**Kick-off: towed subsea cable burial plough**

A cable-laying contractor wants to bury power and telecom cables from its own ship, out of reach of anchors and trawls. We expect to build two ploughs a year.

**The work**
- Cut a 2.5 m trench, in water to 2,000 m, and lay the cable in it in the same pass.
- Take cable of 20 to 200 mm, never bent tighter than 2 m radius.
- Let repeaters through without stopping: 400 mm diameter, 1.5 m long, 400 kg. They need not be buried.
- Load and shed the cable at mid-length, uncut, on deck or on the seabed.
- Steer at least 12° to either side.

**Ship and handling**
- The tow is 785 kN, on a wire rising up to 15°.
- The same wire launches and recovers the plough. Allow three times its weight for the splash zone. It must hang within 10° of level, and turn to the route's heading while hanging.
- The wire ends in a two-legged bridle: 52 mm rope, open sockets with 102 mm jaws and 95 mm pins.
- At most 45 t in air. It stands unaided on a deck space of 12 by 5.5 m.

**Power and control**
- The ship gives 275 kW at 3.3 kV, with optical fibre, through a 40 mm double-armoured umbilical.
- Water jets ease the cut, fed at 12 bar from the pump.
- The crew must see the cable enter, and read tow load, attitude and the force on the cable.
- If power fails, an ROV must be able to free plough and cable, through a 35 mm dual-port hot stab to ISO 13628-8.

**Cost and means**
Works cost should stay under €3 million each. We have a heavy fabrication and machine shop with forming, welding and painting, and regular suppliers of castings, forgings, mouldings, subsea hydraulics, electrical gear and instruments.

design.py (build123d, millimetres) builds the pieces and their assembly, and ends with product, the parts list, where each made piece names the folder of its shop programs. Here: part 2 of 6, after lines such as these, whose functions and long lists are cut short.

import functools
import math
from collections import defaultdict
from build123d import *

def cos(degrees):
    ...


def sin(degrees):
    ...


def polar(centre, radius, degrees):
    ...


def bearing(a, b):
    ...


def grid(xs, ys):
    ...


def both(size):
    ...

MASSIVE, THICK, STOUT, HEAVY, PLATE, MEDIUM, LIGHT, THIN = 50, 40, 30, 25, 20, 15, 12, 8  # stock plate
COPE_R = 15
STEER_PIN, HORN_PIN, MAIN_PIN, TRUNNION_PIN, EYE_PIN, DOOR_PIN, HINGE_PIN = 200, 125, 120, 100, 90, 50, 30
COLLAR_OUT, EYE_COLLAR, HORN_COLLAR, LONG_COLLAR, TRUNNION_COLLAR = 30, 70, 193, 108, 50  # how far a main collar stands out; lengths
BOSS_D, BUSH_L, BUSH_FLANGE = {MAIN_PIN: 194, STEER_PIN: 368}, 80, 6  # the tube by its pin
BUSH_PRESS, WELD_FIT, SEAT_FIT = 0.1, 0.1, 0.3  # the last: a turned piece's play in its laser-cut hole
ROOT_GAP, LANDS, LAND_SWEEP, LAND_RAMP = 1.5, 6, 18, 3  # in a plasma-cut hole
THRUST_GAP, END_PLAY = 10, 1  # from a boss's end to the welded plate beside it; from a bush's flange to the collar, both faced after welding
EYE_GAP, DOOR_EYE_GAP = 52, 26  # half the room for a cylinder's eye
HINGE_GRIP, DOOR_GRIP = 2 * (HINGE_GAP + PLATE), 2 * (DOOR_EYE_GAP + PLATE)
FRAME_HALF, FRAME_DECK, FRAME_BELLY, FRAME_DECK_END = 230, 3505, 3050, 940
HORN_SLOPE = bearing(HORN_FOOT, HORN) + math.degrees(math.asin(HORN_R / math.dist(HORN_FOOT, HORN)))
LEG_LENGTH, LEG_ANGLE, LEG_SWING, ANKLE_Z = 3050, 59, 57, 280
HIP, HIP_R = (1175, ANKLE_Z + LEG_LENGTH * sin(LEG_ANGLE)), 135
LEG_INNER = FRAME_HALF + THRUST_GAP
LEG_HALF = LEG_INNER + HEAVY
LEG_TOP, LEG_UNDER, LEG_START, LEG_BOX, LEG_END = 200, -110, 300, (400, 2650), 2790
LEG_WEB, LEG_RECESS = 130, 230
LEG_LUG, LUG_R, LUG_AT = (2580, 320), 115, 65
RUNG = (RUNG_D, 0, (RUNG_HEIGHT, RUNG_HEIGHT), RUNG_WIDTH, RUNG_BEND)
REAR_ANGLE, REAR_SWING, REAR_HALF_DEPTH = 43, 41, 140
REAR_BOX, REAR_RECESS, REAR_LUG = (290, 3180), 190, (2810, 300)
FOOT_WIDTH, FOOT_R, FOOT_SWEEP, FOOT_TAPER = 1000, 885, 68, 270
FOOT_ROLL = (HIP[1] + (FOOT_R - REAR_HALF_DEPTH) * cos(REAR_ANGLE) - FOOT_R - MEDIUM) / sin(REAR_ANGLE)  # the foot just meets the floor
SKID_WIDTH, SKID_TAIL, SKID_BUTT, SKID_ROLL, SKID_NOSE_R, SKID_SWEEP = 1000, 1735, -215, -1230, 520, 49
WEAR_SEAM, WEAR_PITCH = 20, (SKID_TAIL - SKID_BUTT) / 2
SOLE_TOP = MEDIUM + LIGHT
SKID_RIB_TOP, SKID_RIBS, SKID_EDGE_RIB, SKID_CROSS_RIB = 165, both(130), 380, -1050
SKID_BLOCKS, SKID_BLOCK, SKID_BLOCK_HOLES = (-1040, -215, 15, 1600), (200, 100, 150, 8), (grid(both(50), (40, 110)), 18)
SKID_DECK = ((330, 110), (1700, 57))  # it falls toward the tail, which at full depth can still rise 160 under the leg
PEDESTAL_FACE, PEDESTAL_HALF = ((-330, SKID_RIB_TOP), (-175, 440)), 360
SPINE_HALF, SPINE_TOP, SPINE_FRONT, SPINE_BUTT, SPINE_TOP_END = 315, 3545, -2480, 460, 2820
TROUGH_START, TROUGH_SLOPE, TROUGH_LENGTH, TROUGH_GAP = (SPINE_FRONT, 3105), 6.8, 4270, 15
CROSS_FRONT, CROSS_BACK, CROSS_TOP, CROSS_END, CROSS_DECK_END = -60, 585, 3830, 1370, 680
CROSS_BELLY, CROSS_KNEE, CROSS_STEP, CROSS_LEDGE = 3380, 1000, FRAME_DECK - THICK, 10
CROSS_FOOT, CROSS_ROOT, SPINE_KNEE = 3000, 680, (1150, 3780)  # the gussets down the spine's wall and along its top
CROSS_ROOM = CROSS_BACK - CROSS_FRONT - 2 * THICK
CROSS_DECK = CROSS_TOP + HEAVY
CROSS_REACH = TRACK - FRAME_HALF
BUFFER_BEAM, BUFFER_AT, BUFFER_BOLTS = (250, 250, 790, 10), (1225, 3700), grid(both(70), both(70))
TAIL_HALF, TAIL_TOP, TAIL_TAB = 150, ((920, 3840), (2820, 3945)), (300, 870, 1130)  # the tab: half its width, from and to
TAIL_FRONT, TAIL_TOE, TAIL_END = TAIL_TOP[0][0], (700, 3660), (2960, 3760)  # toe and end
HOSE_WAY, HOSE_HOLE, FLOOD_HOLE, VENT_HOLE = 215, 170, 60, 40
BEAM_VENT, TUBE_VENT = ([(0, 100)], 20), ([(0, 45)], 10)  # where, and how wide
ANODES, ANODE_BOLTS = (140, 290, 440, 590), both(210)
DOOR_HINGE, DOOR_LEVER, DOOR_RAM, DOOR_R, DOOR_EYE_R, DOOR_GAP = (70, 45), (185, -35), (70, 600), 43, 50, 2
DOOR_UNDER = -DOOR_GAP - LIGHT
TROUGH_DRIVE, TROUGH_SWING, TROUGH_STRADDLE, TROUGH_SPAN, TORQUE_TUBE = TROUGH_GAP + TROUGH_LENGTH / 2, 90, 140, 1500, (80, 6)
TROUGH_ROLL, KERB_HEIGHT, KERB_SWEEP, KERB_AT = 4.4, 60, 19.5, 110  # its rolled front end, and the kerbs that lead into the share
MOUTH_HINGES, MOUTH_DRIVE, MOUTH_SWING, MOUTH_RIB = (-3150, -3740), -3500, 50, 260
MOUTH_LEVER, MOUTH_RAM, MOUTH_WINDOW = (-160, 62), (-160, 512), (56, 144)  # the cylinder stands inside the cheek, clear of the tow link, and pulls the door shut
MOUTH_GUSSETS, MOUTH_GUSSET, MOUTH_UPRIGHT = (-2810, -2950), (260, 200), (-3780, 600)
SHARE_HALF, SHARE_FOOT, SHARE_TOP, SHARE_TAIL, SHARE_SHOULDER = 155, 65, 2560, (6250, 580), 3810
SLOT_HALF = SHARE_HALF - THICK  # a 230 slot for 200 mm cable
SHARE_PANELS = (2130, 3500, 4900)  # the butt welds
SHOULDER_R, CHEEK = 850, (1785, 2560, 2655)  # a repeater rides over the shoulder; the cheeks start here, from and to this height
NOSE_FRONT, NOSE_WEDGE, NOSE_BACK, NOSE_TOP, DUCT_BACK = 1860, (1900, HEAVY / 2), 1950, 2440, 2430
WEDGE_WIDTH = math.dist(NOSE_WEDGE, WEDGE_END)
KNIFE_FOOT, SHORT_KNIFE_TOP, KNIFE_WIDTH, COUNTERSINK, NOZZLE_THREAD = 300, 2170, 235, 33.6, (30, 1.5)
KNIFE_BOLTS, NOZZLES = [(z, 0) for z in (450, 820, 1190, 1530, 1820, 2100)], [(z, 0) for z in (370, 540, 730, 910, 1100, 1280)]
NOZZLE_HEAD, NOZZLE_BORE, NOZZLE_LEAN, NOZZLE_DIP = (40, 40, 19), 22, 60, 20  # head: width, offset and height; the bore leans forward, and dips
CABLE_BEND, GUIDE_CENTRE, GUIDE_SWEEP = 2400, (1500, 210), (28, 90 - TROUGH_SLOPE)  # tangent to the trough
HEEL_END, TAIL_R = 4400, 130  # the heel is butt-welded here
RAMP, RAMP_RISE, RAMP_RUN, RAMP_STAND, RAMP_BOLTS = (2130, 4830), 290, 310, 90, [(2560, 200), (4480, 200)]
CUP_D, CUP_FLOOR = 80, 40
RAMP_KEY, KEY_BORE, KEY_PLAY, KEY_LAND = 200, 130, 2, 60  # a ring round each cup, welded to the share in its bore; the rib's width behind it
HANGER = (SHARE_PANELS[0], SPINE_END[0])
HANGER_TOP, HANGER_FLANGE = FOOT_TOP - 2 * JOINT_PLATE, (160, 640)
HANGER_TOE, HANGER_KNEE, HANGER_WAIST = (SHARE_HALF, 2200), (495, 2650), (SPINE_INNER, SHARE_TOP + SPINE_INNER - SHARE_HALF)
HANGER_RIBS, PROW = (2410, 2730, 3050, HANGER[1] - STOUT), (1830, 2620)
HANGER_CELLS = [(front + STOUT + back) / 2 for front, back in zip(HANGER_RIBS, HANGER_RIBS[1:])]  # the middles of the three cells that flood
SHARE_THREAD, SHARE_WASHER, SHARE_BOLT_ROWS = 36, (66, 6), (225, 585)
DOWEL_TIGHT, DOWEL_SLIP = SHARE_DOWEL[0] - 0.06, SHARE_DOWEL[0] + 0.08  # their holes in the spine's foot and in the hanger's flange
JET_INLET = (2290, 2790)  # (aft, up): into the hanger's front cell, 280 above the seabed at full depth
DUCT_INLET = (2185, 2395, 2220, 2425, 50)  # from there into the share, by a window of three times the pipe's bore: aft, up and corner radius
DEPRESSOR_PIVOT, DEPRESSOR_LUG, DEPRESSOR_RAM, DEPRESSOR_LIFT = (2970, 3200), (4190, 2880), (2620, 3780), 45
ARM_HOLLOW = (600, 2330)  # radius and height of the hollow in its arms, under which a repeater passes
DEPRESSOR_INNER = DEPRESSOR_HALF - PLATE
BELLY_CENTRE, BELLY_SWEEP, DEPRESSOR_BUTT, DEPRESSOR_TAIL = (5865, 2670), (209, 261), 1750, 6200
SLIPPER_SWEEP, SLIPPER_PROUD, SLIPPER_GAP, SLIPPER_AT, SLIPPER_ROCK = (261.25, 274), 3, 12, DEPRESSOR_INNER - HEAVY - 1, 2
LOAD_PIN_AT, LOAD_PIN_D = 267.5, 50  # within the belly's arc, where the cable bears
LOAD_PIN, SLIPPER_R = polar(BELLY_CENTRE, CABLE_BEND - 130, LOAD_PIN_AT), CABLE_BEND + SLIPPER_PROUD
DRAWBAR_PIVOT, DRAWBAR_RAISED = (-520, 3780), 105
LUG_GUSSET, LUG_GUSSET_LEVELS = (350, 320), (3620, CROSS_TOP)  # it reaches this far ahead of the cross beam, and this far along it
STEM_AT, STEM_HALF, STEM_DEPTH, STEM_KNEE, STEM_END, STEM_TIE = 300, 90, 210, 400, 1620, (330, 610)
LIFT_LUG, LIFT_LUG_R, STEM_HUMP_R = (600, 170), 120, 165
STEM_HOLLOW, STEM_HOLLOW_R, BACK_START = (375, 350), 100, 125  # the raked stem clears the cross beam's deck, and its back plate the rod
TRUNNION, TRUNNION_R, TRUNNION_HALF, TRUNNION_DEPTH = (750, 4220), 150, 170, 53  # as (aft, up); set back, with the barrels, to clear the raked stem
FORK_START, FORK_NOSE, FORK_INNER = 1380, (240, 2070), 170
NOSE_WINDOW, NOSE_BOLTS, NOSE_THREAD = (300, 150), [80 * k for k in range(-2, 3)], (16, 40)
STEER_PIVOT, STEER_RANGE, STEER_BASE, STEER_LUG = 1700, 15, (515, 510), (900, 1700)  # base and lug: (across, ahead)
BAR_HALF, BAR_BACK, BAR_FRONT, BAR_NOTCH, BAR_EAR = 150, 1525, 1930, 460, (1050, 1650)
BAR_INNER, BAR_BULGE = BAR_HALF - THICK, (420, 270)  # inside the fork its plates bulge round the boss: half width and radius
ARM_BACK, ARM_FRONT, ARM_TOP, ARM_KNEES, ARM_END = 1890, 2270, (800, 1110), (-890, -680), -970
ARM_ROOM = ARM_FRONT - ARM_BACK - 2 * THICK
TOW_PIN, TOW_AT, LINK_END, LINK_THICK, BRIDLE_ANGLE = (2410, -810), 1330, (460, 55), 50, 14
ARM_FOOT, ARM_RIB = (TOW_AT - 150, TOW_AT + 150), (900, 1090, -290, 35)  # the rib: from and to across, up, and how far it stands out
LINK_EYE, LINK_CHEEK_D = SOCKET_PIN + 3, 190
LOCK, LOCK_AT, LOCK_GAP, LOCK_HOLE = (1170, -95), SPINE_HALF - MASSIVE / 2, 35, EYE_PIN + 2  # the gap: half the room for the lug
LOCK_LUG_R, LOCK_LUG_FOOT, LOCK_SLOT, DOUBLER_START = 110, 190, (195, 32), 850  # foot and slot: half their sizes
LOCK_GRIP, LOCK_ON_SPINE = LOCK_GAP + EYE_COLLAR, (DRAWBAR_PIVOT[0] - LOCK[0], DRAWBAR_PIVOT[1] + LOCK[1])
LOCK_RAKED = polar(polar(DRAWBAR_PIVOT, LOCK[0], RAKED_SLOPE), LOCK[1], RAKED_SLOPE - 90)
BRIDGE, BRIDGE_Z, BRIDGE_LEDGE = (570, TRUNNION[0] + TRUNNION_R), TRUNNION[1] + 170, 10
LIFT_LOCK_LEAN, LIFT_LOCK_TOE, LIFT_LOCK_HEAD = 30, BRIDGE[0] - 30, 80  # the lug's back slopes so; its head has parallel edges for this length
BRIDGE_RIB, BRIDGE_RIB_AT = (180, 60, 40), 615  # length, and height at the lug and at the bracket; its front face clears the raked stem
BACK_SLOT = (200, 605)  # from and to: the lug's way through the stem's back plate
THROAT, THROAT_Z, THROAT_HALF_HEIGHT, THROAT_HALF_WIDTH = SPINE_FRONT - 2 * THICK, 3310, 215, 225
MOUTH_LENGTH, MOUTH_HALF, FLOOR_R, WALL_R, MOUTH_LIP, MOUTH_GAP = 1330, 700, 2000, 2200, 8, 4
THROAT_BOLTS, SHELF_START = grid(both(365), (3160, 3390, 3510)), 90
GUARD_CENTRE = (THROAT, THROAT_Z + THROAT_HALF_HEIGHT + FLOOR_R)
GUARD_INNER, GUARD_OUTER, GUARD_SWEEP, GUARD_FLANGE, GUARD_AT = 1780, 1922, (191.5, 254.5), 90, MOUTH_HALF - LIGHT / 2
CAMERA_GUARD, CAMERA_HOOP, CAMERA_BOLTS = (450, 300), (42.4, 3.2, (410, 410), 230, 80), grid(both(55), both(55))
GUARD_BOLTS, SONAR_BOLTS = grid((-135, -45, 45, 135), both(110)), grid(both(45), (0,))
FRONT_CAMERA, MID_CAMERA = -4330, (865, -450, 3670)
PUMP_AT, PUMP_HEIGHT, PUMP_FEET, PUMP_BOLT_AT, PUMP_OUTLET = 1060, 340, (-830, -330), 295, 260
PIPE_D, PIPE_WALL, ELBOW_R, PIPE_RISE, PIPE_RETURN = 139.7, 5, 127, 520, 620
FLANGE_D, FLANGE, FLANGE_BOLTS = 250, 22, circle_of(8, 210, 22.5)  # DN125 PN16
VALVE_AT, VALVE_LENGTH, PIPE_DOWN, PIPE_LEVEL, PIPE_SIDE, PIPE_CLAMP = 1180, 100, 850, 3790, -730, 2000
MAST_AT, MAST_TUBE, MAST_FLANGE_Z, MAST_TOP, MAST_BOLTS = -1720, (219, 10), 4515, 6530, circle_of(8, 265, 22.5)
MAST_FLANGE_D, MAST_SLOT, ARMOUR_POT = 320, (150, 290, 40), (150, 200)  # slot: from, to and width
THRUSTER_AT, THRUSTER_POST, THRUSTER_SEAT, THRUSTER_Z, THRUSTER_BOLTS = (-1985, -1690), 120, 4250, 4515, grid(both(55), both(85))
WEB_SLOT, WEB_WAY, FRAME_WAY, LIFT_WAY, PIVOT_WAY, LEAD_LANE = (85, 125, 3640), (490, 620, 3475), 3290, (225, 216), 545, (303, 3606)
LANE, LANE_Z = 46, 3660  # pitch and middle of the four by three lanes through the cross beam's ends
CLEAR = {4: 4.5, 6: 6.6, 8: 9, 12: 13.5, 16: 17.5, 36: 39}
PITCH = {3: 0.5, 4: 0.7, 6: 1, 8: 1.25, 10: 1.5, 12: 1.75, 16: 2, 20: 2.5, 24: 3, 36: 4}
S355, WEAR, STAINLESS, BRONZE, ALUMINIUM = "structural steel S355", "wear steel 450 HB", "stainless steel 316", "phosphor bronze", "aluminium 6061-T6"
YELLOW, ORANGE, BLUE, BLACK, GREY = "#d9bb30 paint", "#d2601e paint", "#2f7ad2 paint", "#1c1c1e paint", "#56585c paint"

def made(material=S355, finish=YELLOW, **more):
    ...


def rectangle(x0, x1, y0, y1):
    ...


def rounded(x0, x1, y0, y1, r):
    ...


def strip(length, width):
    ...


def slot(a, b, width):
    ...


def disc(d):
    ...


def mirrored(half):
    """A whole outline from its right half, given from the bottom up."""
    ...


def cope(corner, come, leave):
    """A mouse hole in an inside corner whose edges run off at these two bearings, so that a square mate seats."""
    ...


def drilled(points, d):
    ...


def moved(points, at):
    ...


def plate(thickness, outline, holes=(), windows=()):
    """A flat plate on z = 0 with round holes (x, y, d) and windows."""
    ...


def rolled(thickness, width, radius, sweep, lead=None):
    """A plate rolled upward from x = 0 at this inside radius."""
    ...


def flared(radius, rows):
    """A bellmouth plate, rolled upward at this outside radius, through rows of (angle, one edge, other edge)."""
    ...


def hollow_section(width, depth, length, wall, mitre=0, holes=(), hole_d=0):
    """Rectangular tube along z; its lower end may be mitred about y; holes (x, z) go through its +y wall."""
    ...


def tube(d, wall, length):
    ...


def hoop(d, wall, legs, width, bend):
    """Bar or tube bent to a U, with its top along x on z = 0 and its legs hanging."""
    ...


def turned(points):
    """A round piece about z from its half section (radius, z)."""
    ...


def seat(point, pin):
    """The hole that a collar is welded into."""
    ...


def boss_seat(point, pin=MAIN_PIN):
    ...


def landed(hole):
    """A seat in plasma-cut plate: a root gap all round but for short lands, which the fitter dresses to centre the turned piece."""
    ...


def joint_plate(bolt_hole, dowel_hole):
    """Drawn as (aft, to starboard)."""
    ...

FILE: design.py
@made()
def make_spine_knee():
    toe, top = SPINE_KNEE
    return plate(THICK, [(CROSS_BACK, SPINE_TOP), (toe, SPINE_TOP), (toe, SPINE_TOP + 10), (CROSS_BACK, top)])


@made()
def make_throat_flange():
    low, high, half = TROUGH_START[1], THROAT_Z + THROAT_HALF_HEIGHT, 420
    outline = [(-half, low), (-THROAT_HALF_WIDTH, low), (-THROAT_HALF_WIDTH, high), (THROAT_HALF_WIDTH, high), (THROAT_HALF_WIDTH, low), (half, low), (half, high + STOUT), (-half, high + STOUT)]
    return plate(THICK, outline, drilled(THROAT_BOLTS, 22))


@made()
def make_cross_web():
    """Half of the cross beam's web; it straddles the spine."""
    outline = [(0, SPINE_TOP), *cope((SPINE_HALF, SPINE_TOP), 180, 270), (SPINE_HALF, CROSS_FOOT), (SPINE_HALF + 20, CROSS_FOOT),
               (CROSS_ROOT, CROSS_BELLY), (CROSS_KNEE, CROSS_BELLY), (CROSS_REACH, FRAME_BELLY),
               (CROSS_REACH, CROSS_STEP), *cope((CROSS_END, CROSS_STEP), 0, 90), (CROSS_END, CROSS_TOP), (0, CROSS_TOP)]
    return plate(THICK, outline, windows=[slot((a, z), (b, z), 80) for a, b, z in (WEB_SLOT, WEB_WAY)])


@made()
def make_cross_deck():
    outline = rectangle(CROSS_FRONT, CROSS_DECK_END, -CROSS_END - 20, CROSS_END + 20)
    return plate(HEAVY, outline, drilled(grid(LIFT_WAY[1:], both(LIFT_WAY[0])), 100))


@made()
def make_cross_belly():
    return plate(STOUT, strip(CROSS_KNEE - SPINE_HALF, CROSS_ROOM), drilled(grid(ANODES, ANODE_BOLTS), 12))


HAUNCH = (CROSS_KNEE, CROSS_BELLY + CROSS_LEDGE), (CROSS_REACH, FRAME_BELLY + CROSS_LEDGE)
HAUNCH_SLOPE = -bearing(*HAUNCH)
BULKHEAD_FOOT = HAUNCH[0][1] + (STOUT - (CROSS_END - THICK - CROSS_KNEE) * sin(HAUNCH_SLOPE)) / cos(HAUNCH_SLOPE)


@made()
def make_cross_haunch():
    """Its upper edge meets the side frame, and the weld fills the vee below."""
    length = math.dist(*HAUNCH) - STOUT * sin(HAUNCH_SLOPE) / cos(HAUNCH_SLOPE)
    return plate(STOUT, strip(length, CROSS_ROOM), [(length - 150, 0, FLOOD_HOLE / 2)])


def cross_bulkhead(foot):
    """It carries the skids' twist, and lets the hoses through."""
    up = LANE_Z - foot
    return plate(THICK, strip(CROSS_TOP - foot, CROSS_ROOM), [(60, 0, FLOOD_HOLE / 2)], [slot((up, -LANE / 2), (up, LANE / 2), 190)])


@made()
def make_cross_end():
    return cross_bulkhead(BULKHEAD_FOOT)


@made()
def make_cross_root():
    return cross_bulkhead(CROSS_BELLY + CROSS_LEDGE + STOUT)


@made()
def make_cage_seat():
    return plate(THICK, rectangle(CROSS_FRONT - 20, CROSS_BACK + 20, CROSS_END, CROSS_REACH))


@made()
def make_buffer_beam():
    return hollow_section(*BUFFER_BEAM, holes=BEAM_VENT[0], hole_d=BEAM_VENT[1])


@made()
def make_buffer_seat():
    return plate(PLATE, rounded(-135, 135, -135, 135, 15), drilled(BUFFER_BOLTS, 12))


@made()
def make_drawbar_lug():
    outline = [(DRAWBAR_PIVOT[0] + 80, SPINE_TOP), (CROSS_FRONT, SPINE_TOP), (CROSS_FRONT, CROSS_DECK), (*DRAWBAR_PIVOT, HIP_R)]
    return plate(THICK, outline, windows=[landed(seat(DRAWBAR_PIVOT, MAIN_PIN))])


DRAWBAR_LUG_AT = STEM_HALF + THRUST_GAP  # from a stem beam's middle to the lug beside it


@made()
def make_lug_gusset():
    """Two of them brace an outer drawbar lug against a wire that pulls off line."""
    length, width = LUG_GUSSET
    return plate(HEAVY, [(0, 0), (width, 0), (width, 20), (20, length), (0, length)])


@made()
def make_lug_tie():
    """It joins the inner drawbar lugs to each other and to the cross beam's deck."""
    return plate(HEAVY, rectangle(CROSS_FRONT - LUG_GUSSET[0], CROSS_FRONT, *both(STEM_AT - DRAWBAR_LUG_AT - THICK)))


@made()
def make_lock_lug():
    """It stands on the spine's wall and reaches up into the stem's beam; it is bored in line with its mate after welding."""
    y = LOCK_ON_SPINE[0]
    return plate(MASSIVE, [(y - LOCK_LUG_FOOT, SPINE_TOP), (y + LOCK_LUG_FOOT, SPINE_TOP), (*LOCK_ON_SPINE, LOCK_LUG_R)], [(*LOCK_ON_SPINE, LOCK_HOLE)])


@made()
def make_drawbar_rest():
    return plate(THIN, rounded(-150, 150, -45, 45, 10))


TRUNNION_BRACKET_AT = TRUNNION_HALF + 2 + TRUNNION_COLLAR / 2  # from the cylinder to the bracket's middle


@made()
def make_trunnion_bracket():
    outline = [(CROSS_FRONT + 90, CROSS_DECK), (CROSS_DECK_END - 20, CROSS_DECK), (*TRUNNION, TRUNNION_R), (BRIDGE[1], BRIDGE_Z), (BRIDGE[0], BRIDGE_Z)]
    return plate(THICK, outline, windows=[landed(seat(TRUNNION, TRUNNION_PIN))])


@made()
def make_trunnion_bridge():
    """It spans a lift cylinder from bracket to bracket, and carries the lift lock's lug."""
    return plate(MASSIVE, rectangle(*BRIDGE, *both(TRUNNION_BRACKET_AT + THICK / 2 + BRIDGE_LEDGE)))


@made()
def make_lift_lock_lug():
    """It reaches into the raked stem's beam from behind, and its toe is butt-welded to the bridge's front edge; it is bored in line with its mate after welding."""
    foot, edge = BRIDGE_Z + MASSIVE, BRIDGE[0] - ROOT_GAP
    back, belly = (polar(LOCK_RAKED, s * LOCK_LUG_R, 90 - LIFT_LOCK_LEAN) for s in (1, -1))
    heel = back[0] + (back[1] - foot) * cos(LIFT_LOCK_LEAN) / sin(LIFT_LOCK_LEAN)
    outline = [polar(belly, LIFT_LOCK_HEAD, -LIFT_LOCK_LEAN), (LIFT_LOCK_TOE, BRIDGE_Z), (edge, BRIDGE_Z), (edge, foot), (heel, foot), (*LOCK_RAKED, LOCK_LUG_R)]
    return plate(MASSIVE, outline, [(*LOCK_RAKED, LOCK_HOLE)])


@made()
def make_bridge_rib():
    """One on each side of a lift lock's lug leads its pull across the bridge to the brackets, and braces it sideways."""
    length, root, tip = BRIDGE_RIB
    return plate(MASSIVE, [(0, 0), (length, 0), (length, tip), (0, root)])


@made()
def make_trunnion_tie():
    return plate(MEDIUM, rectangle(*both(STEM_AT - TRUNNION_BRACKET_AT - THICK / 2), CROSS_DECK, TRUNNION[1] - LIFT_LUG_R))


@made()
def make_trunnion_gusset():
    return plate(MEDIUM, [(0, 0), (130, 0), (130, 20), (20, 320), (0, 320)])


@made()
def make_tail_side():
    toe, top = TAIL_TOE
    outline = [(toe, SPINE_TOP), (SPINE_TOP_END, SPINE_TOP), TAIL_END, *TAIL_TOP[::-1], (TAIL_FRONT, top), (toe, SPINE_TOP + 10)]
    return plate(HEAVY, outline, [seat(DEPRESSOR_RAM, EYE_PIN)])


@made()
def make_tail_top():
    narrow, (wide, front, back) = TAIL_HALF + 25, TAIL_TAB
    edge = [(0, narrow), (front, narrow), (front, wide), (back, wide), (back, narrow), (math.dist(*TAIL_TOP), narrow)]
    return plate(PLATE, [(along, -across) for along, across in edge] + edge[::-1])


@made()
def make_pipe_bracket():
    outline = rectangle(PIPE_SIDE - 130, -TAIL_HALF, SPINE_TOP, PIPE_LEVEL - 100)
    return plate(HEAVY, outline)


@made()
def make_camera_shelf():
    half, x, y = CAMERA_GUARD[0] / 2, MID_CAMERA[0], MID_CAMERA[1]
    return plate(MEDIUM, rectangle(-half, BUFFER_AT[0] - BUFFER_BEAM[0] / 2 - x, -CAMERA_GUARD[1] / 2, CROSS_FRONT - y), drilled(GUARD_BOLTS, 12))


@made()
def make_door_lug():
    x, up = DOOR_HINGE
    return plate(PLATE, [(0, DOOR_GAP - up), (x, 0, DOOR_R), (0, 70)], [(x, 0, HINGE_PIN + 0.2)])


@made()
def make_door_ram_lug():
    x = DOOR_RAM[0]
    return plate(PLATE, [(0, -55), (x, 0, DOOR_EYE_R), (0, 60)], [(x, 0, DOOR_PIN + 0.2)])


@made()
def make_pump_saddle():
    return plate(HEAVY, rounded(-60, 60, -PUMP_BOLT_AT - 45, PUMP_BOLT_AT + 45, 15), drilled(grid((0,), both(PUMP_BOLT_AT)), 20))


def horn_height(y):
    return FRAME_DECK + (abs(y) - FRAME_DECK_END) * sin(HORN_SLOPE) / cos(HORN_SLOPE)


MAST_LENGTH = MAST_FLANGE_Z - PLATE - horn_height(MAST_AT)
POST_LENGTH = THRUSTER_SEAT - MEDIUM - horn_height(THRUSTER_AT[1])


@made()
def make_mast_pedestal():
    d, wall = MAST_TUBE
    with BuildPart() as part:
        with Locations((0, 0, -d)):
            add(tube(d, wall, MAST_LENGTH + d))
        split(bisect_by=Plane((0, 0, 0), z_dir=(-sin(HORN_SLOPE), 0, cos(HORN_SLOPE))))
        low, high, width = MAST_SLOT
        for plane in (Plane.XZ, Plane.YZ):
            with BuildSketch(plane):
                SlotCenterPoint((0, (low + high) / 2), (0, high), width)
            extrude(amount=d, both=True, mode=Mode.SUBTRACT)
    return part.part


@made()
def make_mast_flange():
    return plate(PLATE, disc(MAST_FLANGE_D), [(0, 0, ARMOUR_POT[0] + 2), *drilled(MAST_BOLTS, 16)])


@made()
def make_thruster_post():
    return hollow_section(THRUSTER_POST, THRUSTER_POST, POST_LENGTH, THIN, HORN_SLOPE)


@made()
def make_thruster_seat():
    return plate(MEDIUM, rounded(-80, 80, -110, 110, 15), [(0, 0, 70), *drilled(THRUSTER_BOLTS, 12)])


# ---------------------------------------------------------------- tipping trough
def door_arm(thickness, reach, eye, depth=40):
    """A rib under a door, from this far inside the wall, where it has this depth, out to its hinge or to its cylinder."""
    r, pin = (DOOR_R, HINGE_PIN) if eye == DOOR_HINGE else (DOOR_EYE_R, DOOR_PIN)
    head = [(30, -130), (*eye, r), (10, DOOR_UNDER)] if eye[0] > 0 else [(-10, DOOR_UNDER - 40), (-10, DOOR_UNDER), (eye[0] + 2 * r, DOOR_UNDER), (*eye, r), (eye[0] - r, DOOR_UNDER)]
    return plate(thickness, [(-reach, DOOR_UNDER - depth), (30 - reach, DOOR_UNDER - depth), *head, (-reach, DOOR_UNDER)], [(*eye, pin + 0.2)])


TROUGH_ROLL_RUN = CABLE_BEND * sin(TROUGH_ROLL)
TROUGH_LEAD = rectangle(TROUGH_ROLL_RUN - TROUGH_LENGTH / 2, 0, *both(SPINE_HALF))


@made(WEAR)
def make_trough_floor():
    """The rear half, butt-welded to the front one over the levers."""
    return plate(LIGHT, strip(TROUGH_LENGTH / 2, 2 * SPINE_HALF))


@made(WEAR)
def make_trough_front_floor():
    """Its rolled end carries on the curve of the bellmouth's floor."""
    return rolled(*ROLLED["Trough front floor"])


@made(WEAR)
def make_trough_kerb():
    return rolled(*ROLLED["Trough kerb"])


@made()
def make_trough_arm():
    return door_arm(HEAVY, 2 * SPINE_HALF - 20, DOOR_HINGE)


@made()
def make_trough_lever():
    return door_arm(PLATE, 2 * SPINE_HALF - 20, DOOR_LEVER)


TORQUE_TUBES = {"Long torque tube": TROUGH_SPAN - TROUGH_STRADDLE - HEAVY, "Short torque tube": TROUGH_STRADDLE - HEAVY / 2 - DOOR_GRIP / 2}


def torque_tube(name):
    """It carries the levers' moment along the trough, and has a hole to flood by."""
    size, wall = TORQUE_TUBE
    return hollow_section(size, size, TORQUE_TUBES[name], wall, holes=TUBE_VENT[0], hole_d=TUBE_VENT[1])


@made()
def make_long_torque_tube():
    return torque_tube("Long torque tube")


@made()
def make_short_torque_tube():
    return torque_tube("Short torque tube")


# ---------------------------------------------------------------- share
def share_back(y):
    return SHARE_TOP + (y - SHARE_SHOULDER) * (SHARE_TAIL[1] - SHARE_TOP) / (SHARE_TAIL[0] - SHARE_SHOULDER)


def share_front(*windows):
    return plate(THICK, rectangle(*SHARE_PANELS[:2], SHARE_FOOT, SHARE_TOP), [(*RAMP_BOLTS[0], 20)], windows)


@made(WEAR)
def make_share_front_side():
    return share_front()


@made(WEAR)
def make_share_inlet_side():
    return share_front(rounded(*DUCT_INLET))


@made(WEAR)
def make_share_middle_side():
    a, b = SHARE_PANELS[1:]
    turn = -bearing((SHARE_SHOULDER, SHARE_TOP), SHARE_TAIL)
    shoulder = (SHARE_SHOULDER - SHOULDER_R * sin(turn / 2) / cos(turn / 2), SHARE_TOP - SHOULDER_R, SHOULDER_R)
    return plate(THICK, [(a, SHARE_FOOT), (b, SHARE_FOOT), (b, share_back(b)), shoulder, (a, SHARE_TOP)], [(*RAMP_BOLTS[1], 20)])


@made(WEAR)
def make_share_tail_side():
    a, (end, top) = SHARE_PANELS[2], SHARE_TAIL
    return plate(THICK, [(a, SHARE_FOOT), (end - TAIL_R, SHARE_FOOT + TAIL_R, TAIL_R), (end, top), (a, share_back(a))])


@made(WEAR)
def make_share_nose():
    return plate(HEAVY, rectangle(NOSE_FRONT, NOSE_BACK, SHARE_FOOT, NOSE_TOP))


@made()
def make_share_wedge():
    return plate(PLATE, rectangle(SHARE_FOOT, NOSE_TOP, -WEDGE_WIDTH / 2, WEDGE_WIDTH / 2), drilled(KNIFE_BOLTS, 16) + drilled(NOZZLES, NOZZLE_THREAD[0]))


@made()
def make_duct_lid():
    end = GUIDE_CENTRE[0] + math.sqrt((CABLE_BEND - LIGHT) ** 2 - (NOSE_TOP + PLATE - GUIDE_CENTRE[1]) ** 2)
    return plate(PLATE, mirrored([(35, NOSE_FRONT + 10), (SHARE_HALF, SHARE_PANELS[0]), (SLOT_HALF, SHARE_PANELS[0]), (SLOT_HALF, end)]))


@made(WEAR)
def make_duct_back():
    top = GUIDE_CENTRE[1] + math.sqrt((CABLE_BEND - LIGHT) ** 2 - (DUCT_BACK + HEAVY - GUIDE_CENTRE[0]) ** 2)
    return plate(HEAVY, strip(top - SHARE_FOOT, 2 * SLOT_HALF))


@made(WEAR)
def make_cable_guide():
    return rolled(*ROLLED["Cable guide"])


@made(WEAR)
def make_guide_cheek():
    """It carries the slot's wall forward to the trough's kerb."""
    front, low, high = CHEEK
    return plate(THICK, [(front, low), (SHARE_PANELS[0], NOSE_TOP + PLATE), (SHARE_PANELS[0], SHARE_TOP), (front, high)])


GUIDE_END = polar(GUIDE_CENTRE, CABLE_BEND, GUIDE_SWEEP[0])

@made(WEAR)
def make_guide_apron():
    length = (GUIDE_END[1] - SHARE_FOOT - LIGHT * sin(GUIDE_SWEEP[0])) / cos(GUIDE_SWEEP[0])
    return plate(LIGHT, strip(length, 2 * SLOT_HALF), [(length - 120, 0, FLOOD_HOLE)])


@made()
def make_share_rib():
    return plate(PLATE, strip(1700, 2 * SLOT_HALF), drilled(grid((400, 850, 1300), (0,)), 120))


@made(WEAR)
def make_share_heel():
    return plate(HEAVY, mirrored([(40, NOSE_FRONT), (SHARE_HALF, SHARE_PANELS[0] - 20), (SHARE_HALF, HEEL_END)]))


@made(WEAR)
def make_share_tail_floor():
    """It holds the tail's sides apart against the soil."""
    return plate(HEAVY, rectangle(*both(SHARE_HALF), HEEL_END, SHARE_TAIL[0] - TAIL_R))


HANGER_SHOULDER, HANGER_SOLE = ((SHARE_HALF, SHARE_TOP), HANGER_WAIST), (HANGER_TOE, HANGER_KNEE)
PROW_TIP = Vector(*PROW, -SHARE_HALF)
PROW_EDGE, PROW_TOP = (Vector(HANGER[0], up, -out) - PROW_TIP for out, up in HANGER_SOLE)


@made(WEAR)
def make_hanger_flange():
    """Faced true to the share's slot; it and its seat stay unpainted, and are bedded in jointing compound."""
    return joint_plate(CLEAR[SHARE_THREAD], DOWEL_SLIP)


@made(WEAR)
def make_hanger_web():
    return plate(THICK, rectangle(*HANGER, HANGER_WAIST[1], HANGER_TOP))


@made(WEAR)
def make_hanger_shoulder():
    """It falls away from the web, to leave a repeater room."""
    return plate(THICK, strip(math.dist(*HANGER_SHOULDER), HANGER[1] - HANGER[0]))


@made(WEAR)
def make_hanger_sole():
    """The rear cells flood and drain by its holes, and vent by the wall's."""
    holes = [(100, y - sum(HANGER) / 2, VENT_HOLE) for y in HANGER_CELLS]
    return plate(HEAVY, strip(math.dist(*HANGER_SOLE), HANGER[1] - HANGER[0]), holes)


@made(WEAR)
def make_hanger_wall():
    holes = [(*JET_INLET, PIPE_D - 2 * PIPE_WALL), *drilled(moved(FLANGE_BOLTS, JET_INLET), 16), *drilled(grid(HANGER_CELLS, (HANGER_TOP - 50,)), VENT_HOLE)]
    return plate(HEAVY, rectangle(*HANGER, HANGER_KNEE[1], HANGER_TOP), holes)


def hanger_rib(thickness):
    """It reaches into the vees between the box's plates, so that the front cell is tight for the jet water; the weld fills the root gap at their corners."""
    along = bearing(*HANGER_SHOULDER)
    low, high = (polar(polar(corner, THICK, along - 90), ease, along) for corner, ease in zip(HANGER_SHOULDER, both(ROOT_GAP)))
    outline = [*HANGER_SOLE, (HANGER_KNEE[0], HANGER_TOP), (SPINE_HALF, HANGER_TOP), (SPINE_HALF, HANGER_WAIST[1] - ROOT_GAP), HANGER_WAIST, high, low, HANGER_SHOULDER[0]]
    return plate(thickness, outline)


@made(WEAR)
def make_hanger_front():
    return hanger_rib(THICK)


@made(WEAR)
def make_hanger_rib():
    return hanger_rib(STOUT)


@made(WEAR)
def make_hanger_prow():
    """It turns the soil aside from the hanger's foot."""
    return plate(PLATE, [(0, 0), (PROW_TOP.length, 0), polar((0, 0), PROW_EDGE.length, PROW_TOP.get_angle(PROW_EDGE))])


NOZZLE_CLOCK = 90 + NOZZLE_DIP  # from upright, about the nozzle's thread


def knife(top, s):
    """Each slot keeps a nozzle's head pointing forward and down."""
    width, offset, _ = NOZZLE_HEAD
    slots = [slot(point, polar(point, offset, s * NOZZLE_CLOCK), width + 2) for point in NOZZLES]
    with BuildPart() as part:
        add(plate(PLATE, rectangle(KNIFE_FOOT, top, -KNIFE_WIDTH / 2, KNIFE_WIDTH / 2), windows=slots))
        with Locations(*((*point, PLATE) for point in KNIFE_BOLTS)):
            CounterSinkHole(CLEAR[16] / 2, COUNTERSINK / 2, PLATE, 90)
    return part.part


@made(WEAR, ORANGE)
def make_knife():
    return knife(NOSE_TOP, 1)


@made(WEAR, ORANGE)
def make_short_knife():
    """The starboard one ends under the hanger's prow."""
    return knife(SHORT_KNIFE_TOP, -1)


RAMP_CORNERS = [(RAMP[0], SHARE_FOOT), (RAMP[1], SHARE_FOOT), (RAMP[1] - RAMP_RUN, SHARE_FOOT + RAMP_RISE), (RAMP[0] + RAMP_RUN, SHARE_FOOT + RAMP_RISE)]


@made()
def make_ramp_side():
    return plate(PLATE, RAMP_CORNERS, drilled(RAMP_BOLTS, CUP_D + SEAT_FIT))


@made(WEAR, ORANGE)
def make_ramp_top():
    return plate(PLATE, strip(RAMP[1] - RAMP[0] - 2 * RAMP_RUN, RAMP_STAND + PLATE))


@made(WEAR, ORANGE)
def make_ramp_slope():
    return plate(PLATE, strip(math.hypot(RAMP_RUN, RAMP_RISE), RAMP_STAND + PLATE))


@made()
def make_ramp_key():
    """It takes the soil's and a boulder's push, so that the screw only holds the ramp on."""
    return plate(THICK, disc(RAMP_KEY), [(0, 0, KEY_BORE)])


def ramp_rib(thickness, k):
    """It fills the ramp's nose or tail, lies against the share, and fits over the key."""
    toe, crest, key = RAMP_CORNERS[k], RAMP_CORNERS[3 - k], RAMP_BOLTS[k]
    way = 1 - 2 * k
    inner = key[0] + way * (RAMP_KEY / 2 + KEY_LAND)
    return plate(thickness, [toe, (inner, toe[1]), (inner, crest[1]), crest][::way], [(*key, RAMP_KEY + KEY_PLAY)])


@made()
def make_ramp_nose_rib():
    return ramp_rib(THICK, 0)


@made()
def make_ramp_tail_rib():
    return ramp_rib(HEAVY, 1)


def ramp_cup_section():
    top = RAMP_STAND + PLATE
    r = CUP_D / 2
    return [(11, 0), (r - 1, 0), (r, 1), (r, top - 1), (r - 1, top), (30, top), (30, CUP_FLOOR), (11, CUP_FLOOR)]


@made(finish=GREY)
def make_ramp_cup():
    return turned(ramp_cup_section())


# ---------------------------------------------------------------- depressor
BELLY_START, BELLY_END = (polar(BELLY_CENTRE, CABLE_BEND - LIGHT, angle) for angle in BELLY_SWEEP)
DEPRESSOR_BUTT_ENDS = (BELLY_START[0], DEPRESSOR_BUTT), (4760, DEPRESSOR_BUTT)
DEPRESSOR_BACK = (DEPRESSOR_TAIL, SHARE_TAIL[1] - 10), DEPRESSOR_BUTT_ENDS[1]


@made()
def make_depressor_arm():
    outline = [*DEPRESSOR_BUTT_ENDS, (4080, 2320), (*DEPRESSOR_LUG, 170), (*DEPRESSOR_PIVOT, HIP_R), (BELLY_START[0] - ARM_HOLLOW[0], ARM_HOLLOW[1], -ARM_HOLLOW[0])]
    return plate(PLATE, outline, [boss_seat(DEPRESSOR_PIVOT), seat(DEPRESSOR_LUG, EYE_PIN)])


@made()
def make_depressor_blade():
    clear = CABLE_BEND - LIGHT - SLIPPER_GAP  # the slipper bears on its load pin alone
    tail = (DEPRESSOR_TAIL, BELLY_CENTRE[1] - math.sqrt(clear ** 2 - (DEPRESSOR_TAIL - BELLY_CENTRE[0]) ** 2))
    outline = [BELLY_START, (*BELLY_CENTRE, CABLE_BEND - LIGHT), BELLY_END, polar(BELLY_CENTRE, clear, BELLY_SWEEP[1]), (*BELLY_CENTRE, clear), tail, *DEPRESSOR_BACK, DEPRESSOR_BUTT_ENDS[0]]
    return plate(PLATE, outline, [(*LOAD_PIN, LOAD_PIN_D + 0.4)])


@made(WEAR)
def make_depressor_belly():
    return rolled(*ROLLED["Depressor belly"])


@made()
def make_depressor_back():
    return plate(LIGHT, strip(math.dist(*DEPRESSOR_BACK), 2 * DEPRESSOR_INNER))


@made()
def make_depressor_web():
    return plate(MEDIUM, strip(900, 2 * DEPRESSOR_INNER))


@made(WEAR)
def make_slipper():
    """The last part of the belly; it stands a little proud, so that the cable bears on it."""
    return rolled(*ROLLED["Slipper"])


@made()
def make_slipper_lug():
    front, back = (polar(BELLY_CENTRE, SLIPPER_R - LIGHT, LOAD_PIN_AT + angle) for angle in both(3))
    return plate(HEAVY, [front, (*BELLY_CENTRE, SLIPPER_R - LIGHT), back, (*LOAD_PIN, 55)], [(*LOAD_PIN, LOAD_PIN_D + 0.4)])


# ---------------------------------------------------------------- legs
def recess(box, middle, width):
    return slot((box[0] + 70 + width / 2, middle), (box[1] - 70 - width / 2, middle), width)


@made()
def make_front_leg_side():
    """The leg is longer than a plate: its cheeks are butt-welded on."""
    return plate(HEAVY, rectangle(*LEG_BOX, LEG_UNDER, LEG_TOP), windows=[recess(LEG_BOX, (LEG_TOP + LEG_UNDER) / 2, LEG_RECESS)])


@made()
def make_front_hip_cheek():
    return plate(HEAVY, [(0, 0, HIP_R), (LEG_BOX[0], LEG_UNDER), (LEG_BOX[0], LEG_TOP), (LEG_START, LEG_TOP)], [seat((0, 0), MAIN_PIN)])


@made()
def make_ankle_cheek():
    return plate(HEAVY, [(LEG_BOX[1], LEG_UNDER), (LEG_LENGTH, 0, HIP_R), (LEG_END, LEG_TOP), (LEG_BOX[1], LEG_TOP)], [boss_seat((LEG_LENGTH, 0))])


@made()
def make_front_leg_top():
    """One of two strips, with a seam down the middle of the leg."""
    return plate(PLATE, rectangle(LEG_START, LEG_END, 0, LEG_INNER))


@made()
def make_front_leg_underside():
    return plate(PLATE, rectangle(*LEG_BOX, -LEG_INNER, LEG_INNER))


@made()
def make_front_leg_web():
    return plate(PLATE, rectangle(LEG_BOX[0] + LIGHT, LEG_BOX[1] - LIGHT, LEG_UNDER + PLATE, LEG_TOP - PLATE))


@made()
def make_front_leg_diaphragm():
    return plate(LIGHT, rectangle(-LEG_INNER, LEG_INNER, LEG_UNDER + PLATE, LEG_TOP - PLATE), [(0, 0, FLOOD_HOLE)])


ANKLE_COVER = (LEG_END + 40, LEG_TOP - 12), (LEG_LENGTH + 30, HIP_R - 6)


@made()
def make_ankle_cover():
    return plate(LIGHT, strip(math.dist(*ANKLE_COVER), 2 * LEG_INNER))


@made()
def make_front_leg_lug():
    u = LEG_LUG[0]
    return plate(HEAVY, [(u - 700, LEG_TOP), (u + 170, LEG_TOP), (*LEG_LUG, LUG_R), (u - 160, LEG_TOP + 60), (u - 700, LEG_TOP + 12)], [seat(LEG_LUG, EYE_PIN)])


@made()
def make_rung():
    return hoop(*RUNG)


@made()
def make_rear_leg_side():
    return plate(HEAVY, rectangle(*REAR_BOX, *both(REAR_HALF_DEPTH)), windows=[recess((REAR_BOX[0], REAR_BOX[1] - 140), 0, REAR_RECESS)])


@made()
def make_rear_hip_cheek():
    return plate(HEAVY, [(0, 0, HIP_R), (REAR_BOX[0], -REAR_HALF_DEPTH), (REAR_BOX[0], REAR_HALF_DEPTH)], [seat((0, 0), MAIN_PIN)])


@made()
def make_rear_leg_top():
    return plate(PLATE, rectangle(*REAR_BOX, -LEG_INNER, LEG_INNER))


@made()
def make_rear_leg_underside():
    """One of two strips, with a seam down the middle of the leg."""
    return plate(PLATE, rectangle(*REAR_BOX, 0, LEG_INNER))


@made()
def make_rear_leg_web():
    return plate(PLATE, rectangle(REAR_BOX[0], REAR_BOX[1] - LIGHT, *both(REAR_HALF_DEPTH - PLATE)))


@made()
def make_rear_leg_end():
    return plate(LIGHT, rectangle(-LEG_INNER, LEG_INNER, *both(REAR_HALF_DEPTH - PLATE)), drilled(grid(both(65), (0,)), FLOOD_HOLE))


@made()
def make_rear_leg_lug():
    u = REAR_LUG[0]
    return plate(HEAVY, [(u - 260, REAR_HALF_DEPTH), (u + 170, REAR_HALF_DEPTH), (*REAR_LUG, LUG_R), (u - 260, REAR_HALF_DEPTH + 15)], [seat(REAR_LUG, EYE_PIN)])


FOOT_LEAD = FOOT_ROLL - REAR_BOX[1] + 60
FOOT_OUTLINE = [(-FOOT_LEAD, -LEG_HALF), (FOOT_TAPER - FOOT_LEAD, -FOOT_WIDTH / 2), (0, -FOOT_WIDTH / 2), (0, FOOT_WIDTH / 2), (FOOT_TAPER - FOOT_LEAD, FOOT_WIDTH / 2), (-FOOT_LEAD, LEG_HALF)]


@made()
def make_rear_foot():
    return rolled(*ROLLED["Rear foot"])


@made()
def make_foot_rib():
    centre = (FOOT_ROLL, FOOT_R - REAR_HALF_DEPTH)
    end = FOOT_SWEEP - 93
    outline = [(REAR_BOX[1], -REAR_HALF_DEPTH), (*centre, FOOT_R), polar(centre, FOOT_R, end), polar(centre, FOOT_R - 30, end), (REAR_BOX[1] + 300, REAR_HALF_DEPTH), (REAR_BOX[1], REAR_HALF_DEPTH)]
    return plate(HEAVY, outline)


# ---------------------------------------------------------------- skids
SKID_LEAD = rectangle(SKID_ROLL - SKID_BUTT, 0, *both(SKID_WIDTH / 2))
WEAR_LEAD = rectangle(SKID_ROLL - SKID_BUTT + WEAR_PITCH, 0, *both(SKID_WIDTH / 2))
SKID_NOSE = (SKID_ROLL, SOLE_TOP + SKID_NOSE_R)


@made()
def make_skid_nose():
    return rolled(*ROLLED["Skid nose"])


@made()
def make_skid_sole():
    return plate(LIGHT, rectangle(SKID_BUTT, SKID_TAIL, *both(SKID_WIDTH / 2)))


@made(WEAR, ORANGE)
def make_skid_wear_nose():
    return rolled(*ROLLED["Skid wear nose"])


@made(WEAR, ORANGE)
def make_skid_wear_sole():
    """One of three, with an open seam ahead of each."""
    return plate(MEDIUM, rectangle(WEAR_SEAM, WEAR_PITCH, *both(SKID_WIDTH / 2)))


@made()
def make_skid_nose_rib():
    end = -90 - 40
    outline = [polar(SKID_NOSE, SKID_NOSE_R, end), (*SKID_NOSE, SKID_NOSE_R), (SKID_CROSS_RIB, SOLE_TOP), (SKID_CROSS_RIB, SKID_RIB_TOP), (SKID_ROLL - 310, SKID_RIB_TOP)]
    return plate(LIGHT, outline)


@made()
def make_skid_cross_rib():
    return plate(LIGHT, rectangle(*both(SKID_EDGE_RIB + PLATE), SOLE_TOP, SKID_RIB_TOP + 25))


@made()
def make_skid_edge_rib():
    return plate(PLATE, rectangle(SKID_CROSS_RIB + LIGHT, SKID_TAIL - 15, SOLE_TOP, SKID_RIB_TOP))


@made()
def make_skid_tail_rib():
    """It props the deck where the leg comes to rest on it."""
    return plate(PLATE, rectangle(*both(SKID_EDGE_RIB), SOLE_TOP, SKID_DECK[1][1]))


@made()
def make_skid_rib():
    """It dips under the ankle."""
    front = SKID_CROSS_RIB + LIGHT
    outline = [(front, SOLE_TOP), (SKID_DECK[0][0], SOLE_TOP), SKID_DECK[0], (-100, SKID_DECK[0][1]), (-190, SKID_RIB_TOP), (front, SKID_RIB_TOP)]
    return plate(LIGHT, outline)


@made()
def make_skid_deck():
    length = math.dist(*SKID_DECK)
    return plate(THIN, strip(length, 2 * SKID_EDGE_RIB), windows=[slot((160, y), (length - 300, y), 105) for y in (-240, 0, 240)])


@made()
def make_skid_block():
    """A bolting pad for the mud wings."""
    return hollow_section(*SKID_BLOCK, holes=SKID_BLOCK_HOLES[0], hole_d=SKID_BLOCK_HOLES[1])


@made()
def make_pedestal_cheek():
    (foot, _), crown = PEDESTAL_FACE
    outline = [(foot, SOLE_TOP), (220, SOLE_TOP), (220, SKID_RIB_TOP), (0, ANKLE_Z, HIP_R + 10), crown, PEDESTAL_FACE[0]]
    return plate(HEAVY, outline, [seat((0, ANKLE_Z), MAIN_PIN)])


@made()
def make_pedestal_face():
    return plate(MEDIUM, strip(math.dist(*PEDESTAL_FACE), 2 * PEDESTAL_HALF))


@made()
def make_pedestal_gusset():
    foot, crown = PEDESTAL_FACE
    return plate(LIGHT, [(foot[0], SOLE_TOP), (-120, SOLE_TOP), (-120, crown[1] - 20), crown, foot])


# ---------------------------------------------------------------- drawbar
FORK_OUTER, FORK_BOLTS = FORK_INNER + THICK, grid(NOSE_BOLTS, (FORK_NOSE[1] - STOUT / 2 - 5,))
STEM_STRIP = 2 * STEM_HALF - 10  # leaves a ledge for the fillet on each side
STEM_CHIN = (-70, -140), (STEM_KNEE, -STEM_DEPTH)
STEM_BACK = (800, 310), (STEM_END, FORK_OUTER + MEDIUM)


@made()
def make_stem_side():
    outline = [(0, 0, HIP_R), *STEM_CHIN, (FORK_START, -STEM_DEPTH), (FORK_START, FORK_OUTER), (STEM_END, FORK_OUTER),
               STEM_BACK[1], STEM_BACK[0], (*LIFT_LUG, STEM_HUMP_R), (*STEM_HOLLOW, -STEM_HOLLOW_R), (220, 340)]
    return plate(HEAVY, outline, [boss_seat((0, 0)), seat(LIFT_LUG, EYE_PIN), seat(LOCK, EYE_PIN)])


def lock_slot(start):
    """The limits of the lock lug's way through a plate that begins this far ahead of the pivot."""
    along, across = LOCK_SLOT
    return LOCK[0] - start - along, LOCK[0] - start + along, LOCK_AT - STEM_AT - across, LOCK_AT - STEM_AT + across


@made()
def make_stem_underside():
    return plate(MEDIUM, strip(STEM_END - STEM_KNEE, STEM_STRIP), windows=[rounded(*lock_slot(STEM_KNEE), COPE_R)])


@made()
def make_stem_doubler():
    """Inside the beam it carries the lower fork plate's pull back past the lock."""
    (back, _, right, left), length, half, r = lock_slot(DOUBLER_START), FORK_START - DOUBLER_START, STEM_HALF - HEAVY, COPE_R
    notch = [(length, right), (back + r, right + r, -r), (back + r, left - r, -r), (length, left)]
    return plate(STOUT, [(0, -half), (length, -half), *notch, (length, half), (0, half)])


@made()
def make_stem_chin():
    return plate(MEDIUM, strip(math.dist(*STEM_CHIN), STEM_STRIP))


@made()
def make_stem_back():
    *_, right, left = lock_slot(0)
    return plate(PLATE, rectangle(BACK_START, math.dist(*STEM_BACK), *both(STEM_STRIP / 2)), windows=[rounded(*BACK_SLOT, -left, -right, COPE_R)])


@made()
def make_stem_tie():
    return plate(PLATE, rectangle(*STEM_TIE, *both(STEM_AT - STEM_HALF)))


@made()
def make_stem_bulkhead():
    return plate(STOUT, rectangle(*both(STEM_AT + STEM_HALF), *both(FORK_INNER)), windows=[rounded(-170, 170, -110, 110, 60)])


@made()
def make_fork_plate():
    half = STEM_AT + STEM_HALF + 30
    return plate(THICK, mirrored([(half, FORK_START), (half, STEM_END), FORK_NOSE]), drilled(FORK_BOLTS, CLEAR[16]), [landed(seat((0, STEER_PIVOT), STEER_PIN))])


@made()
def make_fork_nose():
    """It is bolted in ahead of the crossbar, and ties the fork's plates together."""
    width, height = NOSE_WINDOW
    with BuildPart() as part:
        add(plate(STOUT, rectangle(*both(FORK_NOSE[0]), *both(FORK_INNER)), windows=[rounded(*both(width / 2), *both(height / 2), 50)]))
        size, depth = NOSE_THREAD
        with Locations(*(Plane((x, s * FORK_INNER, STOUT / 2), z_dir=(0, s, 0)) for x, s in grid(NOSE_BOLTS, both(1)))):
            CounterBoreHole((size - PITCH[size]) / 2, size / 2, depth, depth + 3 * PITCH[size])
    return part.part


@made()
def make_steering_bracket():
    root = STEM_AT + STEM_HALF
    return plate(PLATE, [(root, STEER_BASE[1] - 190), (*STEER_BASE, LIFT_LUG_R), (root, STEER_BASE[1] + LIFT_LUG_R)], [seat(STEER_BASE, EYE_PIN)])


def crossbar_plate(horn):
    half, r = BAR_BULGE
    outline = [(0, STEER_PIVOT, r), *mirrored([(half, BAR_BACK), (STEER_LUG[0] + 20, BAR_BACK), BAR_EAR, *horn, (ARM_TOP[0], ARM_FRONT), (BAR_NOTCH, BAR_FRONT)])]
    return plate(THICK, outline, windows=[landed(boss_seat((0, STEER_PIVOT), STEER_PIN)), *(landed(seat((x, STEER_LUG[1]), EYE_PIN)) for x in both(STEER_LUG[0]))])


@made()
def make_crossbar_top():
    return crossbar_plate([(ARM_TOP[1] + 20, ARM_BACK), (ARM_TOP[1] + 20, ARM_FRONT)])


@made()
def make_crossbar_underside():
    return crossbar_plate([(BAR_EAR[0], ARM_BACK), *cope((ARM_TOP[0], ARM_BACK), 0, 90)])


BAR_DIAGONAL = (BAR_NOTCH, BAR_FRONT - 15), (ARM_TOP[0] - 22, ARM_FRONT - 30)
BAR_REAR_DIAGONAL = (620, BAR_BACK + 35), (ARM_TOP[0] - 1, ARM_BACK)


@made()
def make_crossbar_front_web():
    return plate(STOUT, rectangle(*both(BAR_NOTCH), *both(BAR_INNER)))


@made()
def make_crossbar_rear_web():
    """One on each side of the boss."""
    tip, along = BAR_REAR_DIAGONAL[0]
    root = math.sqrt((BOSS_D[STEER_PIN] / 2) ** 2 - (STEER_PIVOT - along) ** 2) + WELD_FIT
    return plate(STOUT, rectangle(root, tip, *both(BAR_INNER)), [((root + tip) / 2, 0, FLOOD_HOLE)])


@made()
def make_crossbar_diagonal():
    return plate(STOUT, strip(math.dist(*BAR_DIAGONAL), 2 * BAR_INNER))


@made()
def make_crossbar_rear_diagonal():
    return plate(STOUT, strip(math.dist(*BAR_REAR_DIAGONAL), 2 * BAR_INNER))


@made()
def make_drop_arm_flange():
    (inner, outer), (inside, outside), (low, high) = ARM_TOP, ARM_FOOT, ARM_KNEES
    return plate(THICK, [(inner, BAR_INNER), (inner, -BAR_HALF), (inside, low), (inside, ARM_END), (outside, ARM_END), (outside, high), (outer, BAR_INNER)])


ARM_WEBS = {"inner": ((ARM_TOP[0] + 10, -BAR_HALF), (ARM_FOOT[0] + 10, ARM_KNEES[0])), "outer": ((ARM_FOOT[1] - 35, ARM_KNEES[1]), (ARM_TOP[1] - 30, BAR_INNER)),
            "lower": ((ARM_FOOT[1] - 35, ARM_END + 15), (ARM_FOOT[1] - 35, ARM_KNEES[1] - 12)), "upper": ((ARM_TOP[0], BAR_INNER), (ARM_TOP[0], -BAR_HALF + 12))}


def arm_web(which):
    return plate(PLATE, strip(math.dist(*ARM_WEBS[which]), ARM_ROOM))


@made()
def make_drop_arm_inner_web():
    return arm_web("inner")


@made()
def make_drop_arm_outer_web():
    return arm_web("outer")


@made()
def make_drop_arm_short_web():
    return arm_web("upper")


@made()
def make_drop_arm_stiffener():
    return plate(LIGHT, strip(ARM_FOOT[1] - ARM_WEBS["lower"][0][0], ARM_ROOM))


@made()
def make_drop_arm_rib():
    inner, outer, _, out = ARM_RIB
    return plate(LIGHT, [(inner, ARM_FRONT), (outer, ARM_FRONT), (outer - 20, ARM_FRONT + out), (inner + 20, ARM_FRONT + out)])


@made()
def make_drop_arm_foot():
    return plate(MEDIUM, rectangle(*ARM_FOOT, ARM_BACK, ARM_FRONT), [(TOW_AT, (ARM_BACK + ARM_FRONT) / 2, FLOOD_HOLE)])


@made()
def make_tow_lug():
    return plate(THICK, [(ARM_FRONT, TOW_PIN[1] - 145), (*TOW_PIN, HIP_R), (ARM_FRONT, TOW_PIN[1] + 145)], windows=[landed(seat(TOW_PIN, MAIN_PIN))])


LINK_R = BOSS_D[MAIN_PIN] / 2  # a link turns on a bushed boss like the stem's


@made()
def make_link_cheek():
    """One on each side of the tongue fills the socket's jaw."""
    return plate(HEAVY, disc(LINK_CHEEK_D), [(0, 0, LINK_EYE)])


@made()
def make_link_tongue():
    half = STEM_HALF - 5
    return plate(LINK_THICK, [(LINK_R, -half), (160, -half), (*LINK_END, 105), (160, half), (LINK_R, half)], [(*LINK_END, LINK_EYE)])


@made()
def make_link_gusset():
    root = (math.sqrt(LINK_R ** 2 - (LINK_THICK / 2) ** 2), LINK_THICK / 2)
    return plate(LINK_THICK, [root, (320, LINK_THICK / 2), (320, LINK_THICK / 2 + 12), polar((0, 0), LINK_R + 12, 72), polar((0, 0), LINK_R, 72), (0, 0, -LINK_R)])


# ---------------------------------------------------------------- bellmouth, guard and feelers
def sag(radius, run):
    return radius - math.sqrt(radius ** 2 - run ** 2)


def wall_outside(run):
    """Half the funnel's width outside, this far ahead of the throat."""
    return THROAT_HALF_WIDTH + LIGHT + sag(WALL_R - LIGHT, run)


def flare_angles(radius):
    return [math.degrees(math.asin(MOUTH_LENGTH / radius)) * k / 10 for k in range(11)]


FLOOR_ROWS = [(a, *both(wall_outside(FLOOR_R * sin(a)) + MOUTH_LIP)) for a in flare_angles(FLOOR_R)]
LEFT_WALL_ROWS = [(a, DOOR_GAP, THROAT_HALF_HEIGHT + sag(FLOOR_R, (WALL_R - LIGHT) * sin(a))) for a in flare_angles(WALL_R)]
RIGHT_WALL_ROWS = [(a, -high, -low) for a, low, high in LEFT_WALL_ROWS]


@made()
def make_mouth_floor():
    """Floor and roof."""
    return flared(FLOOR_R, FLOOR_ROWS)


@made()
def make_mouth_left_wall():
    return flared(WALL_R, LEFT_WALL_ROWS)


@made()
def make_mouth_right_wall():
    return flared(WALL_R, RIGHT_WALL_ROWS)


def mouth_shelf(*windows):
    """The flange along the split between the upper and the lower bellmouth."""
    first, last = SHELF_START, MOUTH_LENGTH - 30
    centre = (THROAT, THROAT_HALF_WIDTH + WALL_R)
    outline = [(THROAT - last, wall_outside(last)), (*centre, WALL_R - LIGHT), (THROAT - first, wall_outside(first)), (THROAT - first, MOUTH_HALF - 150), (THROAT - first - 150, MOUTH_HALF), (THROAT - last, MOUTH_HALF)]
    return plate(LIGHT, outline, windows=windows)


@made()
def make_mouth_shelf():
    return mouth_shelf()


@made()
def make_mouth_hinge_shelf():
    """The levers and the cylinder's rod pass through it."""
    x, (length, width) = MOUTH_HALF + MOUTH_LEVER[0], MOUTH_WINDOW
    return mouth_shelf(slot((MOUTH_DRIVE, x), (MOUTH_DRIVE, x + length), width))


@made()
def make_mouth_gusset():
    width, height = MOUTH_GUSSET
    return plate(LIGHT, [(0, 0), (width, 0), (width, 15), (15, height), (0, height)])


@made()
def make_mouth_upright():
    """It stiffens the lower bellmouth's free wall behind the lip."""
    y, depth = MOUTH_UPRIGHT
    root = wall_outside(THROAT - MOUTH_GAP - y) + WELD_FIT
    return plate(LIGHT, [(root, -depth), (root + 20, -depth), (MOUTH_HALF, DOOR_UNDER), (root, DOOR_UNDER)])


def guard_underside(y):
    return (y, GUARD_CENTRE[1] - math.sqrt(GUARD_OUTER ** 2 - (y - THROAT) ** 2))


def mouth_cheek(front, back, windows=()):
    foot = THROAT_Z + DOOR_GAP + LIGHT
    return plate(HEAVY, [(front, foot), (back, foot), guard_underside(back), (*GUARD_CENTRE, -GUARD_OUTER), guard_underside(front)], windows=windows)


@made()
def make_mouth_slotted_cheek():
    return mouth_cheek(-3855, -3060, [slot((-3700, z), (back, z), 85) for z, back in ((3490, -3200), (3650, -3500), (3800, -3660))])


@made()
def make_mouth_hinge_cheek():
    return mouth_cheek(-3800, -3080, [slot((MOUTH_DRIVE, 3440), (MOUTH_DRIVE, 3600), 170)])


def mouth_arm(thickness, y, eye):
    """It runs on down the funnel's wall, which its front edge meets."""
    return door_arm(thickness, MOUTH_HALF - wall_outside(THROAT - MOUTH_GAP - y + thickness / 2) - WELD_FIT, eye, MOUTH_RIB)


@made()
def make_mouth_rear_arm():
    return mouth_arm(HEAVY, MOUTH_HINGES[0], DOOR_HINGE)


@made()
def make_mouth_front_arm():
    return mouth_arm(HEAVY, MOUTH_HINGES[1], DOOR_HINGE)


MOUTH_LEVERS = [MOUTH_DRIVE + s * (DOOR_EYE_GAP + PLATE / 2) for s in both(1)]


@made()
def make_mouth_front_lever():
    return mouth_arm(PLATE, MOUTH_LEVERS[0], MOUTH_LEVER)


@made()
def make_mouth_rear_lever():
    return mouth_arm(PLATE, MOUTH_LEVERS[1], MOUTH_LEVER)
